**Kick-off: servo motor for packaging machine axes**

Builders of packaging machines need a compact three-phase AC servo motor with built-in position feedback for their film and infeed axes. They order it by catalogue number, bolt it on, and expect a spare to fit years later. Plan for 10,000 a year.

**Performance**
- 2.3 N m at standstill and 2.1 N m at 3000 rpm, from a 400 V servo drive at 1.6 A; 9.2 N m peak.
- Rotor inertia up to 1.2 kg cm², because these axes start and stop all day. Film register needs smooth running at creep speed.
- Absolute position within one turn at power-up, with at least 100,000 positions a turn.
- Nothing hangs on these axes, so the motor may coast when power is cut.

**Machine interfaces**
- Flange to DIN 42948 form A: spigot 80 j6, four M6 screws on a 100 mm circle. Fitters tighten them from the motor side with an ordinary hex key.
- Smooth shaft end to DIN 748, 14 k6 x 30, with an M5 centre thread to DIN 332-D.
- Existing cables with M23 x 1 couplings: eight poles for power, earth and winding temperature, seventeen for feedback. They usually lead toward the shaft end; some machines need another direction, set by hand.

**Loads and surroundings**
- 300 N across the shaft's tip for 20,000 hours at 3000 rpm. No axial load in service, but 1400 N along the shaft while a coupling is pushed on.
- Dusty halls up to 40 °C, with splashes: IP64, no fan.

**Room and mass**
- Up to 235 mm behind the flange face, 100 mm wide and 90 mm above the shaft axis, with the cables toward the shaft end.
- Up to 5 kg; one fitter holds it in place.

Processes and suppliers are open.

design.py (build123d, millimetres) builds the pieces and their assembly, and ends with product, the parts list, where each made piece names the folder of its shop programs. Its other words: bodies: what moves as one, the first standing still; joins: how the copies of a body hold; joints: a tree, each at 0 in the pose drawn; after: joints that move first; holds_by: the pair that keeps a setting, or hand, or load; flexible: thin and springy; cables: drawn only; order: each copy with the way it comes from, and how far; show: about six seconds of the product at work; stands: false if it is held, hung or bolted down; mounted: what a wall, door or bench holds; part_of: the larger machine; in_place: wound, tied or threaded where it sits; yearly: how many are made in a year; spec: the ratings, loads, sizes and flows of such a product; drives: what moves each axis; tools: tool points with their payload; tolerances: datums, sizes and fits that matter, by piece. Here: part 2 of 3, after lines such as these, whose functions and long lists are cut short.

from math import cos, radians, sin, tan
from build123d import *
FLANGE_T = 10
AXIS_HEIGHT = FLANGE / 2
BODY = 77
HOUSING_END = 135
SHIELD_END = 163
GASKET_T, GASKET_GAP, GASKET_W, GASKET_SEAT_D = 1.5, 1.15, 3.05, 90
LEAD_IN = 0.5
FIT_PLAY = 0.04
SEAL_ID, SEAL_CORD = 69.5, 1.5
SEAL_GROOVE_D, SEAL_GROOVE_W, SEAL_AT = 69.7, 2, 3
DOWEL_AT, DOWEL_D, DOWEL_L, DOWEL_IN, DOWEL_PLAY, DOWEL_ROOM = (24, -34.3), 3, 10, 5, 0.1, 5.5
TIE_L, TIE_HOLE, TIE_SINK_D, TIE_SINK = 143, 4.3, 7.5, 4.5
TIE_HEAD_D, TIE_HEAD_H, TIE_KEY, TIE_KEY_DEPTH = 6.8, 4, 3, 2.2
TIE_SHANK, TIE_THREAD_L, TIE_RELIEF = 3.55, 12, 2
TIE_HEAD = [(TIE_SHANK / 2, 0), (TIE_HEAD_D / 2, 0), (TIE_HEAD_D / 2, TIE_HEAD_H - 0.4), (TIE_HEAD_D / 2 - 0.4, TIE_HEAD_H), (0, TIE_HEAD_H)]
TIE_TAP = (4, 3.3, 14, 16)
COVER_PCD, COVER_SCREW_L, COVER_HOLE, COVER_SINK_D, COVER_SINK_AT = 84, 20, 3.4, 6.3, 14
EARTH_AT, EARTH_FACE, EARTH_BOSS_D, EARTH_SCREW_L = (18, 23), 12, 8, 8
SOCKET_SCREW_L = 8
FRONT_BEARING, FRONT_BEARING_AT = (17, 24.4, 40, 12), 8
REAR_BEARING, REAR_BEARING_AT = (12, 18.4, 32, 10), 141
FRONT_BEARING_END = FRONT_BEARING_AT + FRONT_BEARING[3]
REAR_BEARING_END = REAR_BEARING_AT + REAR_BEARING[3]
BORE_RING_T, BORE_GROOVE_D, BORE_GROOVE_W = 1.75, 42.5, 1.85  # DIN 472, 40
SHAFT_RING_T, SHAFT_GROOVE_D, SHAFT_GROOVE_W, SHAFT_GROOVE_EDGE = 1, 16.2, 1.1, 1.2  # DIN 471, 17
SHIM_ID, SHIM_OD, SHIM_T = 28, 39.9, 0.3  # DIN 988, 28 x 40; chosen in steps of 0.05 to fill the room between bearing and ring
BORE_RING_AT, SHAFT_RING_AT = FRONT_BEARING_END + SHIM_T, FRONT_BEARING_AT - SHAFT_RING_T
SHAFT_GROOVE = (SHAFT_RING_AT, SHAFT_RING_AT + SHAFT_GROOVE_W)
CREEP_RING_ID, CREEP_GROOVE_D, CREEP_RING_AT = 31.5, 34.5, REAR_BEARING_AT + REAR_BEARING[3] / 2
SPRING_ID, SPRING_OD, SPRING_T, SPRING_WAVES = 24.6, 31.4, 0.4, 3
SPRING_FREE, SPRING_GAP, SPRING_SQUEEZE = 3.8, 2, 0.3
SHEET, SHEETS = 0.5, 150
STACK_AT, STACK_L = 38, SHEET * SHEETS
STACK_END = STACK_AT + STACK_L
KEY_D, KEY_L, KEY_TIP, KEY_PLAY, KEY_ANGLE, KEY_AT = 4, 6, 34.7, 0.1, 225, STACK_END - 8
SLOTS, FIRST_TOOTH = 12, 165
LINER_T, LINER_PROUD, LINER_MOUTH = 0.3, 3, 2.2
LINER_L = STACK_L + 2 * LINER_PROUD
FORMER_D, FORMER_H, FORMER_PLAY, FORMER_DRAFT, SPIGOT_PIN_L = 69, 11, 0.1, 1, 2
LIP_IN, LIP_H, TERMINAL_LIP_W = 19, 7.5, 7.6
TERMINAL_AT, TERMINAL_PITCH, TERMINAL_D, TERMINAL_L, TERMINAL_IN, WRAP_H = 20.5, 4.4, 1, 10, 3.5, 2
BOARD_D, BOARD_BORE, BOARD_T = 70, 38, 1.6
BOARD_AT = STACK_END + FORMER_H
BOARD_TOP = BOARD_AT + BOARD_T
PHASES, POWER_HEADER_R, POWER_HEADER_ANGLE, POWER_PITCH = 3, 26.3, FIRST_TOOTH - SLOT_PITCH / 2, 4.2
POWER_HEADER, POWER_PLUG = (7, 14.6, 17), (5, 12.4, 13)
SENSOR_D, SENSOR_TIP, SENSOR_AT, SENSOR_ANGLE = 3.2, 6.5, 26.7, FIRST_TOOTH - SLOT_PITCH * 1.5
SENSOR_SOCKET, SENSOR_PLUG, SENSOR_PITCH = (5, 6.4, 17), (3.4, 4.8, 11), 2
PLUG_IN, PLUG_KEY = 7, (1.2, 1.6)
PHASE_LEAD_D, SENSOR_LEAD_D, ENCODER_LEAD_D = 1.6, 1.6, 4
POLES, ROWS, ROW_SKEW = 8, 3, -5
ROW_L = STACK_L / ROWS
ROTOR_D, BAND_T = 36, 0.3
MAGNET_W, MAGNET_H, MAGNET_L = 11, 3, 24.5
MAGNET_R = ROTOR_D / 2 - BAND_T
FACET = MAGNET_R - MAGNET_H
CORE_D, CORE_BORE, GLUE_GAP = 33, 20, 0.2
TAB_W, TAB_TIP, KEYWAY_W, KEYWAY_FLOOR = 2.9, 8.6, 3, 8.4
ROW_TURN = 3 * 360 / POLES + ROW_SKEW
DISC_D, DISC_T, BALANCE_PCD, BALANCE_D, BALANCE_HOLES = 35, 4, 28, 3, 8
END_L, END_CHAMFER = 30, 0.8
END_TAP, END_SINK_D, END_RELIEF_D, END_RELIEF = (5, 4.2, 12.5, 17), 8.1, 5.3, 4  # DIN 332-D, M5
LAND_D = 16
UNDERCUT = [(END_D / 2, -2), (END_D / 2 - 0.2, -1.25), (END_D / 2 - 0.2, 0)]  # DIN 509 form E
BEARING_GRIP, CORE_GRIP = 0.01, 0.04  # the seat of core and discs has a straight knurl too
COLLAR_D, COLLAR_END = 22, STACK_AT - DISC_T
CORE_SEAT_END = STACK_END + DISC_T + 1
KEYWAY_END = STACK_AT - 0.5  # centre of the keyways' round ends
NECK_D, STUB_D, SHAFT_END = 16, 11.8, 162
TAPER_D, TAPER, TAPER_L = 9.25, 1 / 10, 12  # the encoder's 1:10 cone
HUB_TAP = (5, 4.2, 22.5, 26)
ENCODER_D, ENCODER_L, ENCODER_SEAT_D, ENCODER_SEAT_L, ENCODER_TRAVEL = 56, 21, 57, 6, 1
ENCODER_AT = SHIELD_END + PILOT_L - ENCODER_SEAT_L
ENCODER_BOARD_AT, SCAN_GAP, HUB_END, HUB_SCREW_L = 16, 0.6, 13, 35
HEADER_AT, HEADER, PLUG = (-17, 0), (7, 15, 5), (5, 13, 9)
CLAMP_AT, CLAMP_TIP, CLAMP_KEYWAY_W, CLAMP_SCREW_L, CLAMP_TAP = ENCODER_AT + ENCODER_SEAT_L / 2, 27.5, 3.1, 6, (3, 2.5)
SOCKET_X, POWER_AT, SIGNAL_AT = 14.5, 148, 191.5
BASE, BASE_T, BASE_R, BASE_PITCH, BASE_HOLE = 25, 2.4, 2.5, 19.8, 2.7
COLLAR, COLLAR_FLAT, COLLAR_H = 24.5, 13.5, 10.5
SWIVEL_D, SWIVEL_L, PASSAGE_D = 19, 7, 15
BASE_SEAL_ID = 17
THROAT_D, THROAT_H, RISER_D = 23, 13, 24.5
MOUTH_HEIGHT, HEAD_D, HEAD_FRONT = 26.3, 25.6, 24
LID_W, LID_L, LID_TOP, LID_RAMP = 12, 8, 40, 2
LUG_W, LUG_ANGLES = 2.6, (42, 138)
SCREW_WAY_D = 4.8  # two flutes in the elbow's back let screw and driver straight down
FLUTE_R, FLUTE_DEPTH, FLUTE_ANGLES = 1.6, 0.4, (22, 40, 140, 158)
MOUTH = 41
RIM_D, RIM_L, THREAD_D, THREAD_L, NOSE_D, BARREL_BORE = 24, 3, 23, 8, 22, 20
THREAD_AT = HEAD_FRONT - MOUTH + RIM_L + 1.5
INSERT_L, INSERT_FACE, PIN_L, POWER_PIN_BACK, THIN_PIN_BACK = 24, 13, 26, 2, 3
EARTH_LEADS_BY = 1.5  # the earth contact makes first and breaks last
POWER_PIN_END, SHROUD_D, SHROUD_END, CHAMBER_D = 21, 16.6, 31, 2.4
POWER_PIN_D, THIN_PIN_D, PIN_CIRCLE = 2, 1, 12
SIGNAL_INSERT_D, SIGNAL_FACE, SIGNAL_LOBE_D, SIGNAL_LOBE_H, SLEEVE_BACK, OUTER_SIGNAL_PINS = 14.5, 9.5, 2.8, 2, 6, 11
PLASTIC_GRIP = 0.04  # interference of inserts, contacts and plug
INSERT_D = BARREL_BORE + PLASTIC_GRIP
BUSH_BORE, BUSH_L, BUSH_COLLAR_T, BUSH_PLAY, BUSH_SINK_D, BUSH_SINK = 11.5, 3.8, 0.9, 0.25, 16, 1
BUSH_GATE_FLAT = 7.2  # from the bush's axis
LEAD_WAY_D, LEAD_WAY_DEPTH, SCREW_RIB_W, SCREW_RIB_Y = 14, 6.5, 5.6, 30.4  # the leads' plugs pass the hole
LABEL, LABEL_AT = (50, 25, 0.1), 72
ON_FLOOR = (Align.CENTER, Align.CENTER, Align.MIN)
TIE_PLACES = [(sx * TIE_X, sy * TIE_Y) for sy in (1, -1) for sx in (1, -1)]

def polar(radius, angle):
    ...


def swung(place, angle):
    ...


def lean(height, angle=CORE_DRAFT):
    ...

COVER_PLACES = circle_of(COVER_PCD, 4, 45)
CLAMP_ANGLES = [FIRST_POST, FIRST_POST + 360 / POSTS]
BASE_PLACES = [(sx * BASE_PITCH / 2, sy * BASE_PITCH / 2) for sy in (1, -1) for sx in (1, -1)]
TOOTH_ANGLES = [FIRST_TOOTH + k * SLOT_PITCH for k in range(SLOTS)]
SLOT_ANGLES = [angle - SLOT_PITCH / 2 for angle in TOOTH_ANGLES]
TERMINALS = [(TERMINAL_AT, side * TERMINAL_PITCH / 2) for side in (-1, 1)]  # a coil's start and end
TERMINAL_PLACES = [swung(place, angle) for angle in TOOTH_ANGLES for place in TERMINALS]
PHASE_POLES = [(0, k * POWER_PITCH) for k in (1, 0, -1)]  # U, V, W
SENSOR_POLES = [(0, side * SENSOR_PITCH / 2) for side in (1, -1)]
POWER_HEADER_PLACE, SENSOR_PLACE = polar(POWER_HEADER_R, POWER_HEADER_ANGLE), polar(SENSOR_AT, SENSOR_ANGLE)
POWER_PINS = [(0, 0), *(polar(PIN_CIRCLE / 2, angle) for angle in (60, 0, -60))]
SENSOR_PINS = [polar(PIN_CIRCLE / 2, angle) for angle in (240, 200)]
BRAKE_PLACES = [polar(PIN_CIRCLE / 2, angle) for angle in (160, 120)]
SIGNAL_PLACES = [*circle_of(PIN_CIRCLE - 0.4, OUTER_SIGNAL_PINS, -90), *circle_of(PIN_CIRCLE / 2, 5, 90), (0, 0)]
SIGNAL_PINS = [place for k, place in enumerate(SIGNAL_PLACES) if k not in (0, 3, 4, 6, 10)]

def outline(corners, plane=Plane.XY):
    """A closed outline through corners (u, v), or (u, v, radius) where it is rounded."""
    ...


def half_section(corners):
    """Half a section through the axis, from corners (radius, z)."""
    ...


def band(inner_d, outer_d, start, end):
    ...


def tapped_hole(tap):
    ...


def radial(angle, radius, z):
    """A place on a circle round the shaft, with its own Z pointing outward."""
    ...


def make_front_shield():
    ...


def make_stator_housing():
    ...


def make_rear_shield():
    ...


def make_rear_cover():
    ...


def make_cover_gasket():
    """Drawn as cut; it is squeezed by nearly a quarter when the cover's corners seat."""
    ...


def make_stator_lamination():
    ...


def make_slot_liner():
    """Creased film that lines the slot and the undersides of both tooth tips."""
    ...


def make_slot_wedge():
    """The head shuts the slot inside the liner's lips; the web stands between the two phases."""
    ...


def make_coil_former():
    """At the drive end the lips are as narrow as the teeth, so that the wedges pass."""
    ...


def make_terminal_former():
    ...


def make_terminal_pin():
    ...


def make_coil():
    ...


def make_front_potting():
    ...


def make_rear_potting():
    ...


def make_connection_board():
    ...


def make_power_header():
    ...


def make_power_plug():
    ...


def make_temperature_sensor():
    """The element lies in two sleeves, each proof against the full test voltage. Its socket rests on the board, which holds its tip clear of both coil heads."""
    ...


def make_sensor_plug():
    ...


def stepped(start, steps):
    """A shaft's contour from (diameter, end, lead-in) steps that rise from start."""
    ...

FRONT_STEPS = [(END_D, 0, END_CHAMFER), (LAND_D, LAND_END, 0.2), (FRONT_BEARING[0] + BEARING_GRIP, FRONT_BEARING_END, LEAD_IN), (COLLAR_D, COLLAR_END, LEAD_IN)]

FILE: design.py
REAR_STEPS = [(STUB_D, REAR_BEARING_END + 1, 0.3), (REAR_BEARING[0] + BEARING_GRIP, REAR_BEARING_AT, 0.1), (NECK_D, CORE_SEAT_END, LEAD_IN), (CORE_BORE + CORE_GRIP, COLLAR_END, LEAD_IN)]


def without_repeats(corners):
    return [b for a, b in zip([None, *corners], corners) if a is None or abs(a[0] - b[0]) + abs(a[1] - b[1]) > 0.02]


def make_shaft():
    with BuildPart() as shaft:
        revolve(half_section(without_repeats([(0, -END_L), *stepped(-END_L, FRONT_STEPS), *reversed(stepped(SHAFT_END, REAR_STEPS)), (0, SHAFT_END)])), Axis.Z)
        revolve(band(SHAFT_GROOVE_D, COLLAR_D, *SHAFT_GROOVE), Axis.Z, mode=Mode.SUBTRACT)
        revolve(half_section([*UNDERCUT, (LAND_D / 2, 0), (LAND_D / 2, UNDERCUT[0][1])]), Axis.Z, mode=Mode.SUBTRACT)
        # a keyway for each rotor pack, open toward the rear
        for row in range(ROWS):
            with BuildSketch(Plane(radial(row * ROW_TURN, KEYWAY_FLOOR, (KEYWAY_END + CORE_SEAT_END + KEYWAY_W) / 2))):
                SlotCenterToCenter(CORE_SEAT_END + KEYWAY_W - KEYWAY_END, KEYWAY_W)
            extrude(amount=KEYWAY_W, mode=Mode.SUBTRACT)
        with Locations(Location((0, 0, -END_L), (180, 0, 0))):
            add(tapped_hole(END_TAP), mode=Mode.SUBTRACT)
        revolve(half_section([
            (0, -END_L), (END_SINK_D / 2, -END_L), (END_RELIEF_D / 2, (END_SINK_D - END_RELIEF_D) / 2 / tan(radians(30)) - END_L),
            (END_RELIEF_D / 2, END_RELIEF - END_L), (0, END_RELIEF - END_L)]), Axis.Z, mode=Mode.SUBTRACT)
        # cone and thread for the encoder's hub
        with Locations((0, 0, SHAFT_END)):
            add(tapped_hole(HUB_TAP), mode=Mode.SUBTRACT)
        revolve(half_section([(0, SHAFT_END), (TAPER_D / 2, SHAFT_END), ((TAPER_D - TAPER * TAPER_L) / 2, SHAFT_END - TAPER_L), (0, SHAFT_END - TAPER_L)]), Axis.Z, mode=Mode.SUBTRACT)
    return shaft.part


def rotor_outline():
    """Eight shallow pockets place the magnets and take their torque."""
    with BuildSketch() as sketch:
        Circle(CORE_D / 2)
        with PolarLocations(FACET, POLES):
            Rectangle(MAGNET_H, MAGNET_W + GLUE_GAP, align=(Align.MIN, Align.CENTER), mode=Mode.SUBTRACT)
    return sketch.sketch


def rotor_bore():
    with BuildSketch() as bore:
        Circle(CORE_BORE / 2)
        with Locations((TAB_TIP, 0)):
            RectangleRounded(CORE_BORE / 2, TAB_W, 0.3, align=(Align.MIN, Align.CENTER), mode=Mode.SUBTRACT)
    return bore.sketch


def make_rotor_lamination():
    with BuildPart() as lamination:
        extrude(rotor_outline(), SHEET)
        extrude(rotor_bore(), SHEET, mode=Mode.SUBTRACT)
    return lamination.part


def make_magnet():
    with BuildPart() as magnet:
        with BuildSketch():
            Circle(MAGNET_R)
            with Locations((FACET + MAGNET_H, 0)):
                Rectangle(2 * MAGNET_H, MAGNET_W, mode=Mode.INTERSECT)
        extrude(amount=MAGNET_L)
    return magnet.part


def make_rotor_band():
    with BuildPart() as tape:
        revolve(band(2 * MAGNET_R, ROTOR_D, 0, STACK_L), Axis.Z)
    return tape.part


def make_balance_disc():
    with BuildPart() as disc:
        revolve(band(CORE_BORE, DISC_D, 0, DISC_T), Axis.Z)
        chamfer(disc.edges().filter_by(GeomType.CIRCLE), LEAD_IN)
        with PolarLocations(BALANCE_PCD / 2, BALANCE_HOLES):
            Hole(BALANCE_D / 2)
    return disc.part


# ---------------------------------------------------------------- bearings, rings, seals and screws

def ball_track(bearing, play=0):
    """The room that the balls sweep."""
    bore, _, outside, width = bearing
    with BuildPart() as track:
        with Locations((0, 0, width / 2)):
            Torus((bore + outside) / 4, (outside - bore) * 0.145 + play)
    return track.part


def inner_ring(bearing):
    bore, rim, _, width = bearing
    with BuildPart() as ring:
        revolve(band(bore, rim, 0, width), Axis.Z)
        add(ball_track(bearing, 0.03), mode=Mode.SUBTRACT)
    return ring.part


def outer_ring(bearing):
    """The outer ring with the balls and its two seals, which lie a little below its faces."""
    _, rim, outside, width = bearing
    with BuildPart() as ring:
        revolve(band(rim + 0.5, outside, 0, width), Axis.Z)
        chamfer(ring.edges().filter_by(GeomType.CIRCLE).group_by(SortBy.RADIUS)[-1], 0.3)
        add(ball_track(bearing))
        for face in (0, width):
            revolve(band(0, outside * 0.85, face - 0.3, face + 0.3), Axis.Z, mode=Mode.SUBTRACT)
    return ring.part


def make_front_inner_ring():
    return inner_ring(FRONT_BEARING)


def make_front_outer_ring():
    return outer_ring(FRONT_BEARING)


def make_rear_inner_ring():
    return inner_ring(REAR_BEARING)


def make_rear_outer_ring():
    return outer_ring(REAR_BEARING)


def make_bore_ring():
    with BuildPart() as ring:
        with BuildSketch():
            Circle(BORE_GROOVE_D / 2)
            with Locations((0, 0.8)):
                Circle(BORE_GROOVE_D / 2 - 3.1, mode=Mode.SUBTRACT)
            with Locations(polar(17.8, 72), polar(17.8, 108)):
                Circle(2.6)
                Circle(1.25, mode=Mode.SUBTRACT)
            with Locations((0, BORE_GROOVE_D / 2)):
                Rectangle(7, 12, mode=Mode.SUBTRACT)
        extrude(amount=BORE_RING_T)
    return ring.part


def make_bearing_shim():
    with BuildPart() as shim:
        revolve(band(SHIM_ID, SHIM_OD, 0, SHIM_T), Axis.Z)
    return shim.part


def make_shaft_ring():
    with BuildPart() as ring:
        with BuildSketch():
            with Locations((0, -0.5)):
                Circle(SHAFT_GROOVE_D / 2 + 1.8)
            with Locations(polar(9.9, 74), polar(9.9, 106)):
                Circle(1.7)
                Circle(0.85, mode=Mode.SUBTRACT)
            Circle(SHAFT_GROOVE_D / 2, mode=Mode.SUBTRACT)
            with Locations((0, SHAFT_GROOVE_D / 2)):
                Rectangle(2.6, 8, mode=Mode.SUBTRACT)
        extrude(amount=SHAFT_RING_T)
    return ring.part


def make_wave_spring():
    rise, spots = (SPRING_GAP + SPRING_SQUEEZE - SPRING_T) / 2, 12 * SPRING_WAVES
    angles = [k * 360 / spots for k in range(spots)]
    rims = [Edge.make_spline([(*polar(d / 2, a), rise * (1 + cos(radians(SPRING_WAVES * a)))) for a in angles], periodic=True) for d in (SPRING_ID, SPRING_OD)]
    with BuildPart() as spring:
        extrude(Face.make_surface_from_curves(*rims), SPRING_T, dir=(0, 0, 1))
    return spring.part


def o_ring(bore):
    with BuildPart() as ring:
        Torus((bore + SEAL_CORD) / 2, SEAL_CORD / 2)
    return ring.part


def make_body_seal():
    return o_ring(SEAL_ID)


def make_connector_seal():
    return o_ring(BASE_SEAL_ID)


def make_creep_ring():
    return o_ring(CREEP_RING_ID)


def dowel(d, length):
    """ISO 2338."""
    with BuildPart() as pin:
        Cylinder(d / 2, length, align=ON_FLOOR)
        chamfer(pin.edges().filter_by(GeomType.CIRCLE), d / 10)
    return pin.part


def make_shield_dowel():
    return dowel(DOWEL_D, DOWEL_L)


def make_stator_pin():
    return dowel(KEY_D, KEY_L)


def cap_screw(d, length, head_d, key):
    """ISO 4762."""
    with BuildPart() as screw:
        revolve(half_section([(0, -length), (d * 0.38, -length), (d / 2, d * 0.12 - length), (d / 2, 0), (head_d / 2, 0), (head_d / 2, d * 0.9), (head_d * 0.45, d), (0, d)]), Axis.Z)
        with BuildSketch(Plane.XY.offset(d)):
            RegularPolygon(key / 2, 6, major_radius=False)
        extrude(amount=-d * 0.55, mode=Mode.SUBTRACT)
    return screw.part


def make_tie_bolt():
    """A socket head like that of ISO 4762 M4, on a shank of the thread's rolling diameter."""
    with BuildPart() as bolt:
        revolve(half_section([(0, -TIE_L), (1.5, -TIE_L), (2, 0.5 - TIE_L), (2, TIE_THREAD_L - TIE_L), (TIE_SHANK / 2, TIE_THREAD_L - TIE_L), *TIE_HEAD]), Axis.Z)
        with BuildSketch(Plane.XY.offset(TIE_HEAD_H)):
            RegularPolygon(TIE_KEY / 2, 6, major_radius=False)
        extrude(amount=-TIE_KEY_DEPTH, mode=Mode.SUBTRACT)
    return bolt.part


def make_cover_screw():
    return cap_screw(3, COVER_SCREW_L, 5.5, 2.5)


def make_clamp_screw():
    """ISO 4026 M3."""
    with BuildPart() as screw:
        revolve(half_section([(0, -CLAMP_SCREW_L), (1, -CLAMP_SCREW_L), (1.5, 0.5 - CLAMP_SCREW_L), (1.5, -0.3), (1.2, 0), (0, 0)]), Axis.Z)
        with BuildSketch():
            RegularPolygon(0.75, 6, major_radius=False)
        extrude(amount=-2, mode=Mode.SUBTRACT)
    return screw.part


def make_hub_screw():
    return cap_screw(5, HUB_SCREW_L, 8.5, 4)


def make_earth_screw():
    return cap_screw(4, EARTH_SCREW_L, 7, 3)


def make_connector_screw():
    return cap_screw(2.5, SOCKET_SCREW_L, 4.5, 2)


LUG_T, LUG_BARREL, LUG_D, WASHER_T = 0.8, (7, 12), 3.2, 0.5


def make_earth_lug():
    with BuildPart() as lug:
        with BuildSketch():
            Circle(4)
            Rectangle(LUG_D - 0.2, LUG_BARREL[0] + 1, align=(Align.CENTER, Align.MIN))
            Circle(2.15, mode=Mode.SUBTRACT)
        extrude(amount=LUG_T)
        with BuildSketch(Plane.XZ.offset(-LUG_BARREL[0])):
            with Locations((0, LUG_D / 2 + 0.05)):
                Circle(LUG_D / 2)
                Circle(PHASE_LEAD_D / 2, mode=Mode.SUBTRACT)
        extrude(amount=LUG_BARREL[0] - LUG_BARREL[1])
    return lug.part


def make_earth_washer():
    """DIN 137 M4, pressed flat."""
    with BuildPart() as washer:
        revolve(band(4.3, 9, 0, WASHER_T), Axis.Z)
    return washer.part


def make_rating_label():
    with BuildPart() as label:
        with BuildSketch():
            RectangleRounded(*LABEL[:2], 2)
        extrude(amount=LABEL[2])
    return label.part


# ---------------------------------------------------------------- encoder

ENCODER_WALL, ENCODER_ROOM_D = 1.5, 49


def make_encoder_body():
    rim, inside = (ENCODER_SEAT_D - FIT_PLAY) / 2, ENCODER_ROOM_D / 2
    with BuildPart() as body:
        revolve(half_section([
            (7, 0), (rim - LEAD_IN, 0), (rim, LEAD_IN), (rim, ENCODER_SEAT_L), (ENCODER_D / 2, ENCODER_SEAT_L), (ENCODER_D / 2, ENCODER_L),
            (ENCODER_D / 2 - ENCODER_WALL, ENCODER_L), (ENCODER_D / 2 - ENCODER_WALL, ENCODER_BOARD_AT),
            (inside, ENCODER_BOARD_AT), (inside, 2), (7, 2)]), Axis.Z)
        with Locations(*[radial(angle, CLAMP_TIP, ENCODER_SEAT_L / 2) for angle in CLAMP_ANGLES]):
            Box(ENCODER_SEAT_L + 1, CLAMP_KEYWAY_W, 2, align=ON_FLOOR, mode=Mode.SUBTRACT)
    return body.part


def make_encoder_board():
    """The scanning board with its chips and a keyed 12-way header."""
    with BuildPart() as board:
        revolve(band(12, ENCODER_D - 2 * ENCODER_WALL, 0, BOARD_T), Axis.Z)
        with Locations((15, 0, BOARD_T)):
            Box(10, 10, 1.4, align=ON_FLOOR)
        with Locations((0, 16, BOARD_T), (0, -16, BOARD_T)):
            Box(6, 5, 1.6, align=ON_FLOOR)
        with Locations((*HEADER_AT, BOARD_T)):
            Box(*HEADER, align=ON_FLOOR)
            Box(*PLUG, align=ON_FLOOR, mode=Mode.SUBTRACT)
            with Locations((PLUG[0] / 2, 0)):
                Box(1.2, 3, PLUG[2], align=ON_FLOOR, mode=Mode.SUBTRACT)
    return board.part


def make_encoder_plug():
    with BuildPart() as plug:
        Box(PLUG[0], PLUG[1] + PLASTIC_GRIP, PLUG[2], align=ON_FLOOR)
        with Locations((PLUG[0] / 2, 0)):
            Box(1.2, 3, PLUG[2], align=ON_FLOOR)
    return plug.part


def make_encoder_hub():
    """The cone that seats in the shaft, and the scale disc."""
    mouth, seated, disc = SHAFT_END - ENCODER_AT, TAPER_L - 1.5, ENCODER_BOARD_AT - SCAN_GAP
    with BuildPart() as hub:
        revolve(half_section([
            (2.65, mouth - seated), ((TAPER_D - TAPER * seated) / 2, mouth - seated), ((TAPER_D + TAPER * 2) / 2, mouth + 2),
            (6.5, mouth + 2), (6.5, disc - BOARD_T), (23, disc - BOARD_T), (23, disc), (4.6, disc), (4.6, HUB_END), (2.65, HUB_END)]), Axis.Z)
    return hub.part


# ---------------------------------------------------------------- connectors

def make_connector_base():
    with BuildPart() as base:
        with BuildSketch():
            RectangleRounded(BASE, BASE, BASE_R)
        extrude(amount=BASE_T)
        with BuildSketch() as collar:
            Rectangle(COLLAR, COLLAR)
            chamfer(collar.vertices(), (COLLAR - COLLAR_FLAT) / 2)
        extrude(amount=COLLAR_H)
        chamfer(base.edges().group_by(Axis.Z)[-1], 0.6)
        with Locations(*[(x, y, BASE_T) for x, y in BASE_PLACES]):
            Cylinder(2.7, COLLAR_H, align=ON_FLOOR, mode=Mode.SUBTRACT)
            Hole(BASE_HOLE / 2)
        Hole(PASSAGE_D / 2)
        revolve(band(0, SWIVEL_D, COLLAR_H - SWIVEL_L, COLLAR_H), Axis.Z, mode=Mode.SUBTRACT)
        revolve(band(BASE_SEAL_ID - 0.5, BASE_SEAL_ID + 3.5, 0, 1.15), Axis.Z, mode=Mode.SUBTRACT)
    return base.part


def make_lead_bush():
    """Keeps the leads off the edges of the drilled hole; the connector's base shuts its collar in."""
    bore, sleeve, collar = BUSH_BORE / 2, (LEAD_WAY_D - BUSH_PLAY) / 2, (BUSH_SINK_D - BUSH_PLAY) / 2
    with BuildPart() as bush:
        revolve(half_section([
            (bore, -BUSH_L, 0.4), (sleeve - lean(BUSH_L, 1), -BUSH_L), (sleeve, 0), (collar, 0),
            (collar, BUSH_COLLAR_T), (bore + lean(BUSH_L + BUSH_COLLAR_T, 1), BUSH_COLLAR_T, 0.6)]), Axis.Z)
        # the gate lies on a flat of the collar, so that its vestige stays clear of the counterbore
        split(bisect_by=Plane.YZ.offset(BUSH_GATE_FLAT), keep=Keep.BOTTOM)
    return bush.part


def rim_lugs():
    with BuildSketch() as lugs:
        with Locations(*[Location(polar(NOSE_D / 2, angle), angle) for angle in LUG_ANGLES]):
            Rectangle(RIM_D / 2 - NOSE_D / 2 + 0.2, LUG_W, align=(Align.MIN, Align.CENTER))
    return lugs.sketch


def make_connector_elbow():
    spigot, spigot_end = SWIVEL_D / 2 - 0.05, COLLAR_H - SWIVEL_L + 0.2
    back = Plane.XZ.offset(-RISER_D / 2)
    with BuildPart() as elbow:
        # the head: round, with shallow flutes on its shoulders, and the lid over the wiring room
        with BuildSketch(back):
            with Locations((0, MOUTH_HEIGHT)):
                Circle(HEAD_D / 2)
                with Locations(*[polar(HEAD_D / 2 + FLUTE_R - FLUTE_DEPTH, angle) for angle in FLUTE_ANGLES]):
                    Circle(FLUTE_R, mode=Mode.SUBTRACT)
        extrude(amount=RISER_D / 2 + HEAD_FRONT)
        for reach, rise in ((0, 0), (LID_L - LID_RAMP, 0), (LID_L, HEAD_D / 2 + MOUTH_HEIGHT - LID_TOP - 0.1)):
            with BuildSketch(back.offset(reach)):
                with Locations((0, MOUTH_HEIGHT + rise)):
                    Circle(LID_TOP - MOUTH_HEIGHT)
                    with Locations((0, HEAD_D / 2)):
                        Trapezoid(LID_W + 4, 8, 63, mode=Mode.INTERSECT)
        loft(ruled=True)
        # two lugs key the barrel's rim
        with BuildSketch(Plane.XZ.offset(HEAD_FRONT)):
            with Locations((0, MOUTH_HEIGHT)):
                add(rim_lugs())
        extrude(amount=RIM_L - 1)
        # its back follows the riser
        with BuildSketch():
            add(outline([(-HEAD_D / 2 - 0.1, -MOUTH), (HEAD_D / 2 + 0.1, -MOUTH), (HEAD_D / 2 + 0.1, RISER_D / 2 - 0.1, 12), (-HEAD_D / 2 - 0.1, RISER_D / 2 - 0.1, 12)]))
        extrude(amount=2 * LID_TOP, dir=(0, 0, 1), mode=Mode.INTERSECT)
        revolve(half_section([
            (0, spigot_end), (spigot, spigot_end), (spigot, COLLAR_H), (THROAT_D / 2, COLLAR_H), (THROAT_D / 2, THROAT_H),
            (RISER_D / 2 - 0.2, THROAT_H + 1.5), (RISER_D / 2 - 0.2, MOUTH_HEIGHT), (0, MOUTH_HEIGHT)]), Axis.Z)
        with Locations(*BASE_PLACES[:2]):
            Hole(SCREW_WAY_D / 2)
        # way for the leads, and the barrel's seat
        Cylinder(PASSAGE_D / 2, MOUTH_HEIGHT, align=ON_FLOOR, mode=Mode.SUBTRACT)
        with BuildSketch(Plane.XZ.offset(0.3 - PASSAGE_D / 2)):
            with Locations((0, MOUTH_HEIGHT)):
                Circle(BARREL_BORE / 2 - 1.5)
        extrude(amount=MOUTH, mode=Mode.SUBTRACT)
        with BuildSketch(Plane.XZ.offset(MOUTH - INSERT_L)):
            with Locations((0, MOUTH_HEIGHT)):
                Circle(NOSE_D / 2)
        extrude(amount=MOUTH, mode=Mode.SUBTRACT)
    return elbow.part


# The barrel and what it holds lie along their own Z, with the mouth at z = 0 and the leads toward -Z.

def make_connector_barrel():
    root = HEAD_FRONT - MOUTH
    rim_end, thread_end = root + RIM_L, THREAD_AT + THREAD_L
    with BuildPart() as barrel:
        revolve(half_section([
            (BARREL_BORE / 2, -INSERT_L), (NOSE_D / 2, -INSERT_L), (NOSE_D / 2, root), (RIM_D / 2, root), (RIM_D / 2, rim_end - 0.5),
            (RIM_D / 2 - 0.5, rim_end), (NOSE_D / 2, rim_end), (NOSE_D / 2, rim_end + 1), (THREAD_D / 2, THREAD_AT), (THREAD_D / 2, thread_end),
            (NOSE_D / 2 - 0.2, thread_end + 0.7), (NOSE_D / 2 - 0.2, -0.3), (NOSE_D / 2 - 0.5, 0), (BARREL_BORE / 2, 0)]), Axis.Z)
        with BuildSketch(Plane.XY.offset(root)):
            add(rim_lugs())
        extrude(amount=RIM_L, mode=Mode.SUBTRACT)
    return barrel.part


def make_power_insert():
    with BuildPart() as insert:
        revolve(half_section([
            (0, -SHROUD_END), (SHROUD_D / 2 - LEAD_IN, -SHROUD_END), (SHROUD_D / 2, LEAD_IN - SHROUD_END), (SHROUD_D / 2, -INSERT_L), (INSERT_D / 2, -INSERT_L),
            (INSERT_D / 2, 0), (BARREL_BORE / 2 - 1.2, 0), (BARREL_BORE / 2 - 1.2, -INSERT_FACE), (0, -INSERT_FACE)]), Axis.Z)
        # coding key
        with Locations((1.4 - BARREL_BORE / 2, 0, -INSERT_FACE)):
            Box(1.6, 2, INSERT_FACE - 1, align=ON_FLOOR)
        with Locations(*POWER_PINS):
            Hole((POWER_PIN_D - PLASTIC_GRIP) / 2)
        with Locations(*SENSOR_PINS, *BRAKE_PLACES):
            Hole((THIN_PIN_D - PLASTIC_GRIP) / 2)
        with Locations(*[(x, y, -SHROUD_END) for x, y in POWER_PINS + SENSOR_PINS + BRAKE_PLACES]):
            Cylinder(CHAMBER_D / 2, SHROUD_END - POWER_PIN_END + EARTH_LEADS_BY, align=ON_FLOOR, mode=Mode.SUBTRACT)
    return insert.part


def make_signal_sleeve():
    with BuildPart() as sleeve:
        revolve(half_section([
            (SIGNAL_INSERT_D / 2, -INSERT_L), (INSERT_D / 2, -INSERT_L), (INSERT_D / 2, -SLEEVE_BACK), (BARREL_BORE / 2 - 0.7, -SLEEVE_BACK),
            (BARREL_BORE / 2 - 0.7, 1 - SIGNAL_FACE), (SIGNAL_INSERT_D / 2, -SIGNAL_FACE)]), Axis.Z)
    return sleeve.part

def make_signal_insert():
    with BuildPart() as insert:
        revolve(band(0, SIGNAL_INSERT_D + PLASTIC_GRIP, -INSERT_L, -SIGNAL_FACE), Axis.Z)
        # its face has a lobe round each outer contact
        with BuildSketch(Plane.XY.offset(-SIGNAL_FACE)):
            Circle(PIN_CIRCLE / 2)
            with Locations(*SIGNAL_PLACES[:OUTER_SIGNAL_PINS]):
                Circle(SIGNAL_LOBE_D / 2)
        extrude(amount=SIGNAL_LOBE_H)
        with Locations(*SIGNAL_PLACES):
            Hole((THIN_PIN_D - PLASTIC_GRIP) / 2)
    return insert.part


def contact(d, set_back, end):
    with BuildPart() as pin:
        revolve(half_section([(0, -end), (d / 2, -end), (d / 2, -set_back, d * 0.45), (0, -set_back)]), Axis.Z)
    return pin.part


def make_power_pin():
    return contact(POWER_PIN_D, POWER_PIN_BACK, POWER_PIN_END)


def make_thin_pin():
    return contact(THIN_PIN_D, THIN_PIN_BACK, PIN_L)


# ---------------------------------------------------------------- places

MOTOR = Plane((0, 0, AXIS_HEIGHT), x_dir=(-1, 0, 0), z_dir=(0, 1, 0)).location
FLIP = Rot(0, 180, 0)
TOP = AXIS_HEIGHT + BODY / 2
POWER = Pos(SOCKET_X, POWER_AT, TOP)
SIGNAL = Pos(-SOCKET_X, SIGNAL_AT, TOP)
AT_MOUTH = Location((0, -MOUTH, MOUTH_HEIGHT), (90, 0, 0))
SHEETS_IN_ROW = SHEETS // ROWS
PLUG_AT = ENCODER_AT + ENCODER_BOARD_AT + BOARD_T
POWER_PLUG_AT, SENSOR_PLUG_AT = BOARD_TOP + POWER_HEADER[2] - PLUG_IN, BOARD_TOP + SENSOR_SOCKET[2] - PLUG_IN
POWER_CONTACT_PLACES = [(*POWER_PINS[0], EARTH_LEADS_BY), *[(*place, 0) for place in POWER_PINS[1:]]]


def station(y, place=(0, 0), turn=0):
    return MOTOR * Pos(*place, y) * Rot(0, 0, turn)


if __name__ == "__main__":
    stator_lamination, rotor_lamination, magnet = make_stator_lamination(), make_rotor_lamination(), make_magnet()
    liner, wedge, terminal_pin, coil = make_slot_liner(), make_slot_wedge(), make_terminal_pin(), make_coil()
    disc, body_seal, tie_bolt, cover_screw = make_balance_disc(), make_body_seal(), make_tie_bolt(), make_cover_screw()
    shield_dowel, clamp_screw = make_shield_dowel(), make_clamp_screw()
    base, elbow, barrel = make_connector_base(), make_connector_elbow(), make_connector_barrel()
    bush, connector_seal, connector_screw = make_lead_bush(), make_connector_seal(), make_connector_screw()
    power_pin, thin_pin = make_power_pin(), make_thin_pin()
    assembly = Compound(children=[
        station(0) * make_front_shield(),  # Front shield-1
        station(FLANGE_T) * make_stator_housing(),  # Stator housing-1
        station(HOUSING_END) * make_rear_shield(),  # Rear shield-1
        station(SHIELD_END) * make_rear_cover(),  # Rear cover-1
        station(SHIELD_END - (GASKET_T - GASKET_GAP) / 2) * make_cover_gasket(),  # Cover gasket-1
        *[station(y) * body_seal for y in (FLANGE_T + SEAL_AT, HOUSING_END - SEAL_AT)],  # Body seal
        *[station(y, DOWEL_AT) * shield_dowel for y in (FLANGE_T + DOWEL_IN - DOWEL_L, HOUSING_END - DOWEL_IN)],  # Shield dowel
        MOTOR * radial(KEY_ANGLE, KEY_TIP, KEY_AT) * make_stator_pin(),  # Stator pin-1
        *[station(TIE_SINK, place) * FLIP * tie_bolt for place in TIE_PLACES],  # Tie bolt
        *[station(SHIELD_END + COVER_SINK_AT, place) * cover_screw for place in COVER_PLACES],  # Cover screw
        Location((BODY / 2, LABEL_AT, AXIS_HEIGHT), (0, 90, 90)) * make_rating_label(),  # Rating label-1
        *[station(STACK_AT + k * SHEET) * stator_lamination for k in range(SHEETS)],  # Stator lamination
        *[station(STACK_AT - LINER_PROUD, turn=angle) * liner for angle in SLOT_ANGLES],  # Slot liner
        *[station(STACK_AT - LINER_PROUD, turn=angle) * wedge for angle in SLOT_ANGLES],  # Slot wedge
        station(STACK_AT) * FLIP * make_coil_former(),  # Coil former-1
        station(STACK_END) * make_terminal_former(),  # Terminal former-1
        *[station(STACK_END + LIP_H - TERMINAL_IN, place) * terminal_pin for place in TERMINAL_PLACES],  # Terminal pin
        *[station(STACK_AT + STACK_L / 2, turn=angle) * coil for angle in TOOTH_ANGLES],  # Coil
        station(BOARD_AT) * make_connection_board(),  # Connection board-1
        station(BOARD_TOP, POWER_HEADER_PLACE, POWER_HEADER_ANGLE) * make_power_header(),  # Power header-1
        station(POWER_PLUG_AT, POWER_HEADER_PLACE, POWER_HEADER_ANGLE) * make_power_plug(),  # Power plug-1
        station(BOARD_TOP, SENSOR_PLACE, SENSOR_ANGLE) * make_temperature_sensor(),  # Temperature sensor-1
        station(SENSOR_PLUG_AT, SENSOR_PLACE, SENSOR_ANGLE) * make_sensor_plug(),  # Sensor plug-1
        station(STACK_AT) * FLIP * make_front_potting(),  # Front potting-1
        station(STACK_END) * make_rear_potting(),  # Rear potting-1
        station(0) * make_shaft(),  # Shaft-1
        *[station(STACK_AT + k * SHEET, turn=k // SHEETS_IN_ROW * ROW_TURN) * rotor_lamination for k in range(SHEETS)],  # Rotor lamination
        *[station(STACK_AT + (row + 0.5) * ROW_L - MAGNET_L / 2, turn=row * ROW_SKEW + pole * 360 / POLES) * magnet for row in range(ROWS) for pole in range(POLES)],  # Magnet
        station(STACK_AT) * make_rotor_band(),  # Rotor band-1
        *[station(y) * disc for y in (COLLAR_END, STACK_END)],  # Balance disc
        station(FRONT_BEARING_AT) * make_front_inner_ring(),  # Front inner ring-1
        station(FRONT_BEARING_AT) * make_front_outer_ring(),  # Front outer ring-1
        station(FRONT_BEARING_END) * make_bearing_shim(),  # Bearing shim-1
        station(BORE_RING_AT) * make_bore_ring(),  # Bore ring-1
        station(SHAFT_RING_AT, turn=180) * make_shaft_ring(),  # Shaft ring-1
        station(REAR_BEARING_AT) * make_rear_inner_ring(),  # Rear inner ring-1
        station(REAR_BEARING_AT) * make_rear_outer_ring(),  # Rear outer ring-1
        station(CREEP_RING_AT) * make_creep_ring(),  # Creep ring-1
        station(REAR_BEARING_END - SPRING_SQUEEZE / 2) * make_wave_spring(),  # Wave spring-1
        station(HOUSING_END + EARTH_FACE, EARTH_AT, 90) * make_earth_lug(),  # Earth lug-1
        station(HOUSING_END + EARTH_FACE + LUG_T, EARTH_AT) * make_earth_washer(),  # Earth washer-1
        station(HOUSING_END + EARTH_FACE + LUG_T + WASHER_T, EARTH_AT) * make_earth_screw(),  # Earth screw-1
        station(ENCODER_AT) * make_encoder_body(),  # Encoder body-1
        station(ENCODER_AT + ENCODER_BOARD_AT) * make_encoder_board(),  # Encoder board-1
        station(ENCODER_AT) * make_encoder_hub(),  # Encoder hub-1
        station(ENCODER_AT + HUB_END) * make_hub_screw(),  # Hub screw-1
        station(PLUG_AT, HEADER_AT) * make_encoder_plug(),  # Encoder plug-1
        *[MOTOR * radial(angle, CLAMP_TIP + CLAMP_SCREW_L, CLAMP_AT) * clamp_screw for angle in CLAMP_ANGLES],  # Clamp screw
        *[socket * Pos(0, 0, -BUSH_SINK) * bush for socket in (POWER, SIGNAL)],  # Lead bush
        *[socket * base for socket in (POWER, SIGNAL)],  # Connector base
        *[socket * elbow for socket in (POWER, SIGNAL)],  # Connector elbow
        *[socket * AT_MOUTH * barrel for socket in (POWER, SIGNAL)],  # Connector barrel
        *[socket * Pos(0, 0, 0.575) * connector_seal for socket in (POWER, SIGNAL)],  # Connector seal
        *[socket * Pos(*place, BASE_T) * connector_screw for socket in (POWER, SIGNAL) for place in BASE_PLACES],  # Connector screw
        POWER * AT_MOUTH * make_power_insert(),  # Power insert-1
        *[POWER * AT_MOUTH * Pos(*place) * power_pin for place in POWER_CONTACT_PLACES],  # Power pin
        *[POWER * AT_MOUTH * Pos(*place) * thin_pin for place in SENSOR_PINS],  # Thin pin
        SIGNAL * AT_MOUTH * make_signal_sleeve(),  # Signal sleeve-1
        SIGNAL * AT_MOUTH * make_signal_insert(),  # Signal insert-1
        *[SIGNAL * AT_MOUTH * Pos(*place) * thin_pin for place in SIGNAL_PINS],  # Thin pin
    ])


def copies(name, count, first=1):
    return [f"{name}-{k}" for k in range(first, first + count)]


def put(names, way, travel, **more):
    return {"put": [names] if isinstance(names, str) else names, "from": way, "travel": travel, **more}


def world(place):
    return [round(v, 3) for v in place.position]


def outward(angle):
    x, y = polar(1, angle)
    return [round(-x, 4), 0, round(y, 4)]


FRONT, REAR, UP = [0, -1, 0], [0, 1, 0], [0, 0, 1]
STATOR_SHEETS, ROTOR_SHEETS = copies("Stator lamination", SHEETS), copies("Rotor lamination", SHEETS)
LINERS, WEDGES, COILS = copies("Slot liner", SLOTS), copies("Slot wedge", SLOTS), copies("Coil", SLOTS)
MAGNETS, TERMINAL_PINS = copies("Magnet", ROWS * POLES), copies("Terminal pin", len(TERMINAL_PLACES))
FORMERS = ["Coil former-1", "Terminal former-1"]
PACKS = [ROTOR_SHEETS[row * SHEETS_IN_ROW:(row + 1) * SHEETS_IN_ROW] for row in range(ROWS)]
POWER_CONTACTS = copies("Power pin", len(POWER_PINS)) + copies("Thin pin", len(SENSOR_PINS))
SIGNAL_CONTACTS = copies("Thin pin", len(SIGNAL_PINS), len(SENSOR_PINS) + 1)
ENCODER = "inductive absolute encoder, single-turn, 17 bit, 32 lines, 5 V, 56 mm, taper 9.25"
RESIN = "mineral-filled epoxy resin for vacuum potting, class F"
FRONT_BEARING_NAME, REAR_BEARING_NAME = (f"deep-groove ball bearing {size}-2RS C3, greased with high-temperature ester-polyurea grease, with two contact seals" for size in (6203, 6201))
RECEPTACLE = "M23 angled swivel receptacle housing, size 1, with friction swivel"


def wired(k, name, contacts):
    """A receptacle is sold in one piece. It is wired on the bench, with the bush threaded on its leads before their plugs are crimped on."""
    return {"group": f"{name} receptacle", "steps": [
        {"put": [f"Connector base-{k}", f"Connector elbow-{k}", f"Connector barrel-{k}"]}, put(f"@{contacts}", FRONT, SHROUD_END + 2)]}


def screwed_on(k, name):
    """The flutes in the elbow's back stand over the rear screws, and after half a turn of the swivel over the front ones."""
    screws = copies("Connector screw", 4, 4 * k - 3)
    return [put(f"Lead bush-{k}", UP, 8), put(f"Connector seal-{k}", UP, 5), put(f"@{name} receptacle", UP, 10), put(screws[:2], UP, LID_TOP + SOCKET_SCREW_L),
            *[{"put": [screw], "path": [[0, 0, SOCKET_SCREW_L + 0.2], [x, y, 0]]} for screw, (x, y) in zip(screws[2:], BASE_PLACES[2:])]]


def power_lead(d, colour, start, lane, pin, pin_end):
    """From its start up through the base in its own lane, round the elbow and through a chamber of the insert to its contact."""
    return {"d": d, "finish": f"{colour} plastic", "through": [
        *start,
        ["frame", world(POWER * Pos(*lane, -LEAD_WAY_DEPTH - 0.5)), UP],
        ["frame", world(POWER * Pos(*lane, COLLAR_H)), UP],
        *[["power elbow", world(POWER * AT_MOUTH * Pos(*pin, -back)), FRONT] for back in (SHROUD_END, pin_end)]]}


def along(y, place, way=REAR):
    return ["frame", world(station(y, place)), way]


def on_plug(place, angle, pole):
    return [a + b for a, b in zip(place, swung(pole, angle))]


# Each lead lies in a loop behind its plug, above the collar that guards the shaft: 20 or more of slack for plugging and for the swivel's twist.
# Its route gives the station where it turns, the station and place where it has come about, and its lane through the bush
LEFT, RIGHT = [-1, 0, 0], [1, 0, 0]
PHASE_ROUTES = {"blue": (156.5, (157, (-33, 19)), (4, 1)), "brown": (155, (155, (-17.5, 25)), (3, -2)), "black": (155.5, (155.5, (-12.5, 25)), (1, 0.5))}
SENSOR_ROUTES = {"red": (150, (153, (5.5, 25.5)), (-2, -2)), "white": (148, (154.5, (6, 21)), (-4.5, 0))}
UNDER_POST = {"red": (-6, 23.5), "white": (-3, 21), "green": (-6, 24)}
PHASE_LEADS = [
    power_lead(PHASE_LEAD_D, colour, [
        *[along(y, on_plug(POWER_HEADER_PLACE, POWER_HEADER_ANGLE, pole)) for y in (POWER_PLUG_AT + POWER_PLUG[2], turn)],
        along(*about, FRONT)], lane, pin, POWER_PIN_END)
    for (colour, (turn, about, lane)), pole, pin in zip(PHASE_ROUTES.items(), PHASE_POLES, POWER_PINS[1:])]
SENSOR_LEADS = [
    power_lead(SENSOR_LEAD_D, colour, [
        *[along(y, on_plug(SENSOR_PLACE, SENSOR_ANGLE, pole)) for y in (SENSOR_PLUG_AT + SENSOR_PLUG[2], turn)],
        along(*about, FRONT), along(POWER_AT + lane[1], UNDER_POST[colour], RIGHT)], lane, pin, PIN_L)
    for (colour, (turn, about, lane)), pole, pin in zip(SENSOR_ROUTES.items(), SENSOR_POLES, SENSOR_PINS)]
EARTH_LEAD = power_lead(PHASE_LEAD_D, "green", [
    along(HOUSING_END + EARTH_FACE + LUG_D / 2, (EARTH_AT[0] - LUG_BARREL[1], EARTH_AT[1]), RIGHT),
    along(POWER_AT + 1.5, UNDER_POST["green"], RIGHT)], (-2, 4), POWER_PINS[0], POWER_PIN_END - EARTH_LEADS_BY)
ENCODER_LEAD = {"d": ENCODER_LEAD_D, "finish": "grey plastic", "through": [
    along(PLUG_AT + PLUG[2] - 2, (HEADER_AT[0], -PLUG[1] / 2), [0, 0, -1]),
    along(SIGNAL_AT - 1, (-1, -24), LEFT),
    along(SIGNAL_AT + 2, (SOCKET_X, -6), UP),
    ["frame", world(SIGNAL * Pos(0, 2, COLLAR_H)), UP],
    ["signal elbow", world(SIGNAL * AT_MOUTH * Pos(0, 0, -PIN_L)), FRONT]]}

product = {
    "name": "AC servo motor",
    "yearly": 10000,
    "pieces": {
        "Front shield": {"folder": "front_shield", "material": "aluminium A380", "finish": "aluminium"},
        "Stator housing": {"folder": "stator_housing", "material": "aluminium 6063-T6", "finish": "#1c1d1e paint"},
        "Rear shield": {"folder": "rear_shield", "material": "aluminium A380", "finish": "#1c1d1e paint",
                        "threads": [{"male": False, "d": 4, "pitch": 0.7, "from": [x, y, TIE_RELIEF], "to": [x, y, TIE_TAP[2]]} for x, y in TIE_PLACES]},
        "Rear cover": {"folder": "rear_cover", "material": "aluminium A380", "finish": "#1c1d1e paint"},
        "Cover gasket": {"folder": "cover_gasket", "material": "rubber NBR", "finish": "black rubber"},
        "Tie bolt": {"folder": "tie_bolt", "material": "bolt steel 23MnB4", "finish": "zinc steel",
                     "threads": [{"male": True, "d": 4, "pitch": 0.7, "from": [0, 0, TIE_THREAD_L - TIE_L], "to": [0, 0, -TIE_L]}]},
        "Stator lamination": {"folder": "stator_lamination", "material": "electrical steel M400-50A", "finish": "steel"},
        "Slot liner": {"folder": "slot_liner", "material": "PET", "finish": "#d9c9a0 plastic", "flexible": True},
        "Slot wedge": {"folder": "slot_wedge", "material": "PPSU", "finish": "#d9c9a0 plastic"},
        "Coil former": {"folder": "coil_former", "material": "PPS-GF40", "finish": "#d8cfb4 plastic"},
        "Terminal former": {"folder": "terminal_former", "material": "PPS-GF40", "finish": "#d8cfb4 plastic"},
        "Connection board": {"folder": "connection_board", "material": "FR4", "finish": "green plastic"},
        "Shaft": {"folder": "shaft", "material": "steel C45", "finish": "steel"},
        "Rotor lamination": {"folder": "rotor_lamination", "material": "electrical steel M400-50A", "finish": "steel"},
        "Balance disc": {"folder": "balance_disc", "material": "aluminium 6061-T6", "finish": "aluminium"},
        "Lead bush": {"folder": "lead_bush", "material": "PBT-GF30", "finish": "black plastic"},
        "Coil": {"bought": "enamelled copper winding wire 0.5 mm, class F, 86 turns", "material": "copper", "finish": "copper", "grams": 30},
        "Front potting": {"bought": RESIN, "material": "epoxy resin", "finish": "#cfcabb plastic", "grams": 29},
        "Rear potting": {"bought": RESIN, "material": "epoxy resin", "finish": "#cfcabb plastic", "grams": 40},
        "Terminal pin": {"bought": f"coil terminal pin {TERMINAL_D} x {TERMINAL_L}, tinned bronze", "material": "phosphor bronze", "finish": "zinc steel", "grams": 0.07},
        "Power header": {"bought": "keyed 3-way board header, 4.2 mm pitch, 600 V 9 A", "material": "PPS-GF40", "finish": "black plastic", "grams": 2.5},
        "Power plug": {"bought": "keyed 3-way crimp plug, 4.2 mm pitch, 600 V 9 A", "material": "PPS-GF40", "finish": "black plastic", "grams": 1.8},
        "Temperature sensor": {"bought": "winding temperature probe KTY83-110 with a keyed 2-way socket, reinforced insulation for 600 V", "material": "PPS-GF40", "finish": "black plastic", "grams": 1},
        "Sensor plug": {"bought": "keyed 2-way crimp plug, 2 mm pitch", "material": "PPS-GF40", "finish": "black plastic", "grams": 0.4},
        "Magnet": {"bought": f"NdFeB loaf magnet N38UH {MAGNET_L} x {MAGNET_W} x {MAGNET_H}, nickel-plated", "material": "NdFeB", "finish": "nickel", "grams": 5.5},
        "Rotor band": {"bought": "glass banding tape with epoxy, 0.1 mm, three layers", "material": "glass fibre", "finish": "#b8a36a plastic", "grams": 5},
        "Front inner ring": {"bought": FRONT_BEARING_NAME, "material": "bearing steel 100Cr6", "finish": "steel", "grams": 19},
        "Front outer ring": {"bought": FRONT_BEARING_NAME, "material": "bearing steel 100Cr6", "finish": "steel", "grams": 48},
        "Rear inner ring": {"bought": REAR_BEARING_NAME, "material": "bearing steel 100Cr6", "finish": "steel", "grams": 10},
        "Rear outer ring": {"bought": REAR_BEARING_NAME, "material": "bearing steel 100Cr6", "finish": "steel", "grams": 28},
        "Bearing shim": {"bought": f"shim ring DIN 988 {SHIM_ID} x {FRONT_BEARING[2]} x {SHIM_T}", "material": "steel", "finish": "steel", "grams": 1.5},
        "Bore ring": {"bought": "retaining ring for bores DIN 472 40 x 1.75", "material": "spring steel", "finish": "blackened steel", "grams": 5, "flexible": True},
        "Shaft ring": {"bought": "retaining ring for shafts DIN 471 17 x 1", "material": "spring steel", "finish": "blackened steel", "grams": 1, "flexible": True},
        "Wave spring": {"bought": f"bearing preload wave spring for a 32 mm bore, free height {SPRING_FREE}, 90 N at {SPRING_GAP}", "material": "spring steel", "finish": "blackened steel", "grams": 1, "flexible": True},
        "Body seal": {"bought": f"ORING {SEAL_ID}x{SEAL_CORD}", "material": "rubber FKM"},
        "Connector seal": {"bought": f"ORING {BASE_SEAL_ID}x{SEAL_CORD}", "material": "rubber NBR"},
        "Creep ring": {"bought": f"ORING {CREEP_RING_ID}x{SEAL_CORD}", "material": "rubber FKM"},
        "Shield dowel": {"bought": f"ISO2338 {DOWEL_D}x{DOWEL_L}"},
        "Stator pin": {"bought": f"ISO2338 {KEY_D}x{KEY_L}", "finish": "#1c1d1e paint"},
        "Cover screw": {"bought": f"ISO4762 M3x{COVER_SCREW_L}", "finish": "blackened steel"},
        "Clamp screw": {"bought": f"ISO4026 M3x{CLAMP_SCREW_L}"},
        "Hub screw": {"bought": f"ISO4762 M5x{HUB_SCREW_L}"},
        "Earth screw": {"bought": f"ISO4762 M4x{EARTH_SCREW_L}", "finish": "zinc steel"},
        "Connector screw": {"bought": f"ISO4762 M2.5x{SOCKET_SCREW_L}", "finish": "blackened steel"},
        "Earth washer": {"bought": "DIN137 M4", "finish": "zinc steel"},
        "Earth lug": {"bought": "crimp ring terminal DIN 46234 4-1, tinned", "material": "copper", "finish": "zinc steel", "grams": 0.7},
        "Rating label": {"bought": "self-adhesive polyester label 50 x 25", "material": "PET", "finish": "light grey plastic", "grams": 0.2},
        "Encoder body": {"bought": ENCODER, "material": "aluminium", "finish": "aluminium", "grams": 60},
        "Encoder board": {"bought": ENCODER, "material": "FR4", "finish": "green plastic", "grams": 15},
        "Encoder hub": {"bought": ENCODER, "material": "stainless steel 303", "finish": "stainless steel", "grams": 35},
        "Encoder plug": {"bought": "keyed 12-way board plug, 2 mm pitch", "material": "PA6", "finish": "white plastic", "grams": 1},
        "Connector base": {"bought": RECEPTACLE, "material": "zinc", "finish": "#1c1d1e paint", "grams": 20},
        "Connector elbow": {"bought": RECEPTACLE, "material": "zinc", "finish": "#1c1d1e paint", "grams": 72},
        "Connector barrel": {"bought": RECEPTACLE, "material": "brass", "finish": "zinc steel", "grams": 18},
        "Power insert": {"bought": "M23 power insert, 8-pole, 630 V 20 A, with crimp chambers and a leading earth place", "material": "PA6", "finish": "#7a1a14 plastic", "grams": 6},
        "Signal sleeve": {"bought": "M23 insert sleeve", "material": "PA6", "finish": "#4f6f45 plastic", "grams": 3},
        "Signal insert": {"bought": "M23 signal insert, 17-pole, 125 V", "material": "PBT-GF30", "finish": "#ddd2b4 plastic", "grams": 3},
        "Power pin": {"bought": "crimp pin contact 2 mm, gold-plated, 20 A", "material": "brass", "finish": "gold", "grams": 0.5},
        "Thin pin": {"bought": "crimp pin contact 1 mm, gold-plated, 7 A", "material": "brass", "finish": "gold", "grams": 0.2},
    },
    "bodies": {
        "frame": ["Front shield-1"],
        "rotor": ["Shaft-1", *ROTOR_SHEETS, *MAGNETS, "Rotor band-1", *copies("Balance disc", 2), "Front inner ring-1", "Rear inner ring-1", "Shaft ring-1", "Encoder hub-1", "Hub screw-1"],
        "power elbow": ["Connector elbow-1", "Connector barrel-1", "Power insert-1", *POWER_CONTACTS],
        "signal elbow": ["Connector elbow-2", "Connector barrel-2", "Signal sleeve-1", "Signal insert-1", *SIGNAL_CONTACTS],
    },
    "joins": [
        # every screw but the earth screw, which has a spring washer, is set with thread-locking adhesive, not listed here
        # the stator sheets are baked into a stack by their bonding varnish; the stack is ground, wound, and shrunk into the housing at 160 C
        *[[a, b, "glue"] for a, b in zip(STATOR_SHEETS, STATOR_SHEETS[1:])],
        *[[sheet, "Stator housing-1", "press"] for sheet in STATOR_SHEETS],
        *[[pin, "Stator housing-1", "press"] for pin in ("Stator pin-1", *copies("Shield dowel", 2))],
        ["Coil former-1", STATOR_SHEETS[0], "glue"], ["Terminal former-1", STATOR_SHEETS[-1], "glue"],
        *[[coil, liner, "glue"] for coil, liner in zip(COILS, LINERS)],
        *[[coil, former, "tie"] for coil in COILS for former in FORMERS],
        *[[liner, STATOR_SHEETS[0], "glue"] for liner in LINERS],
        *[[wedge, coil, "glue"] for wedge, coil in zip(WEDGES, COILS)],
        *[["Terminal former-1", pin, "overmould"] for pin in TERMINAL_PINS],
        *[[pin, other, "solder"] for k, pin in enumerate(TERMINAL_PINS) for other in (COILS[k // len(TERMINALS)], "Connection board-1")],
        ["Power header-1", "Connection board-1", "solder"],
        *[[held, "Rear potting-1", "glue"] for held in ("Connection board-1", "Temperature sensor-1")],
        *[[resin, held, "glue"] for resin, former in zip(("Front potting-1", "Rear potting-1"), FORMERS) for held in (former, "Stator housing-1")],
        # the rotor sheets are baked into three packs
        *[[a, b, "glue"] for pack in PACKS for a, b in zip(pack, pack[1:])],
        *[[piece, "Shaft-1", "press"] for piece in [*ROTOR_SHEETS, *copies("Balance disc", 2), "Front inner ring-1", "Rear inner ring-1"]],
        *[[magnet, ROTOR_SHEETS[k // POLES * SHEETS_IN_ROW + SHEETS_IN_ROW // 2], "glue"] for k, magnet in enumerate(MAGNETS)],
        *[["Rotor band-1", magnet, "glue"] for magnet in MAGNETS],
        ["Front outer ring-1", "Front shield-1", "glue"],
        ["Bore ring-1", "Front shield-1", "snap"], ["Shaft ring-1", "Shaft-1", "snap"],
        ["Rating label-1", "Stator housing-1", "glue"],
        ["Encoder plug-1", "Encoder board-1", "press"], ["Power plug-1", "Power header-1", "press"], ["Sensor plug-1", "Temperature sensor-1", "press"],
        ["Power insert-1", "Connector barrel-1", "press"], ["Signal sleeve-1", "Connector barrel-2", "press"], ["Signal insert-1", "Signal sleeve-1", "press"],
        *[[pin, "Power insert-1", "press"] for pin in POWER_CONTACTS],
        *[[pin, "Signal insert-1", "press"] for pin in SIGNAL_CONTACTS],
    ],
    "joints": [
        {"name": "shaft", "type": "hinge", "on": "frame", "moves": "rotor", "at": [0, 0, AXIS_HEIGHT], "axis": FRONT},
        # each elbow is turned by hand through 300 degrees, and stays by the friction of its swivel
        {"name": "power swivel", "type": "hinge", "on": "frame", "moves": "power elbow", "at": world(POWER), "axis": UP, "range": [-115, 185], "after": {"signal swivel": -180},
         "holds_by": ["Connector base-1", "Connector elbow-1"]},
        {"name": "signal swivel", "type": "hinge", "on": "frame", "moves": "signal elbow", "at": world(SIGNAL), "axis": UP, "range": [-295, 5],
         "holds_by": ["Connector base-2", "Connector elbow-2"]},
    ],
    # rated is the stall torque; 2.1 N m are left at 3000 rpm
    "drives": [{"joint": "shaft", "by": ["Coil-1", "Magnet-1"], "rated": 2.3, "peak": 9.2, "speed": 18000, "brake": False}],
    "tools": [{"on": "Shaft-1", "at": [0, -END_L, AXIS_HEIGHT], "payload_kg": 30}],
    # The servo drive stands in a cabinet and is left out; it has the fuses, the current limit and safe torque off. There is no brake and no fan.
    # Motor rail: 3 x 400 V from the drive's inverter, 1.6 A, 6.8 A peak; three 2 mm pins (20 A) and 0.75 mm2 phase leads to a keyed plug (9 A) on the connection board.
    # Earth: the middle 2 mm pin, which leads, and a 0.75 mm2 lead to a lug under its own screw in the rear shield.
    # Temperature sensor: 1 mA from the drive's isolated sensor input; two 1 mm pins of the power connector and two 0.25 mm2 leads,
    # each in a second sleeve, to a keyed plug on the probe.
    # Encoder rail: 5 V, 0.1 A from the drive's encoder input; twelve 1 mm pins and a 12-core lead (supply, sense, clock, data, sine, cosine) to a keyed plug.
    "cables": [*PHASE_LEADS, *SENSOR_LEADS, EARTH_LEAD, ENCODER_LEAD],
    "order": [
        # the former comes from the mould with its pins in it
        {"group": "terminals", "steps": [{"put": ["Terminal former-1"]}, put(TERMINAL_PINS, REAR, TERMINAL_L)]},
        {"group": "board", "steps": [{"put": ["Connection board-1"]}, put("Power header-1", REAR, 5)]},
        {"group": "stator", "steps": [
            {"put": [STATOR_SHEETS[0]]},
            *[put(sheet, REAR, 2) for sheet in STATOR_SHEETS[1:]],
            # the baked stack is ground outside on a mandrel in its bore, and washed and dried before it is lined
            put(LINERS, REAR, LINER_L + 2),
            put("Coil former-1", FRONT, 6), put("@terminals", REAR, 6),
            # the winder wraps each end of the wire round its pin, where it is soldered
            {"put": COILS, "in_place": "wound"},
            put(WEDGES, FRONT, LINER_L + FORMER_H),
            put("@board", REAR, 6),
            put("Temperature sensor-1", REAR, 10)]},
        *[{"group": f"pack {row + 1}", "steps": [{"put": [pack[0]]}, *[put(sheet, REAR, 2) for sheet in pack[1:]]]} for row, pack in enumerate(PACKS)],
        {"group": "rotor", "steps": [
            {"put": ["Shaft-1"]},
            put("Balance disc-1", REAR, SHAFT_END - COLLAR_END + 2),
            *[put(f"@pack {row + 1}", REAR, SHAFT_END - STACK_AT + 2 - row * ROW_L) for row in range(ROWS)],
            *[put(MAGNETS[row * POLES + pole], outward(row * ROW_SKEW + pole * 360 / POLES), 5) for row in range(ROWS) for pole in range(POLES)],
            put("Balance disc-2", REAR, SHAFT_END - STACK_END + 2),
            {"put": ["Rotor band-1"], "in_place": "wound"},
            # the rear bearing is pressed on by its inner ring while the bare drive end of the shaft stands on the anvil
            put(["Rear inner ring-1", "Rear outer ring-1"], REAR, 25)]},
        {"group": "drive end", "steps": [
            {"put": ["Front shield-1"]},
            put(["Front inner ring-1", "Front outer ring-1"], REAR, 20),
            put("Bearing shim-1", REAR, 8), put("Bore ring-1", REAR, 8),
            put("@rotor", REAR, 60),
            put("Shaft ring-1", FRONT, 40),
            put("Body seal-1", REAR, 160)]},
        {"group": "rear end", "steps": [
            {"put": ["Rear shield-1"]},
            put("Body seal-2", FRONT, 6),
            put("Wave spring-1", FRONT, 28), put("Creep ring-1", FRONT, 20)]},
        {"group": "power contacts", "steps": [{"put": ["Power insert-1"]}, put(POWER_CONTACTS, REAR, SHROUD_END + 1)]},
        wired(1, "power", "power contacts"),
        {"group": "signal contacts", "steps": [{"put": ["Signal insert-1"]}, put(SIGNAL_CONTACTS, REAR, PIN_L), put("Signal sleeve-1", FRONT, PIN_L)]},
        wired(2, "signal", "signal contacts"),
        {"group": "cover", "steps": [{"put": ["Rear cover-1"]}, *screwed_on(2, "signal")]},
        {"put": ["Stator housing-1"]},
        put("Shield dowel-1", FRONT, DOWEL_L), put("Shield dowel-2", REAR, DOWEL_L), put("Stator pin-1", outward(KEY_ANGLE), 3 * KEY_L),
        put("@stator", REAR, 115),
        {"put": ["Front potting-1", "Rear potting-1"], "in_place": "poured"},
        put("@drive end", FRONT, 160),
        put("@rear end", REAR, 40),
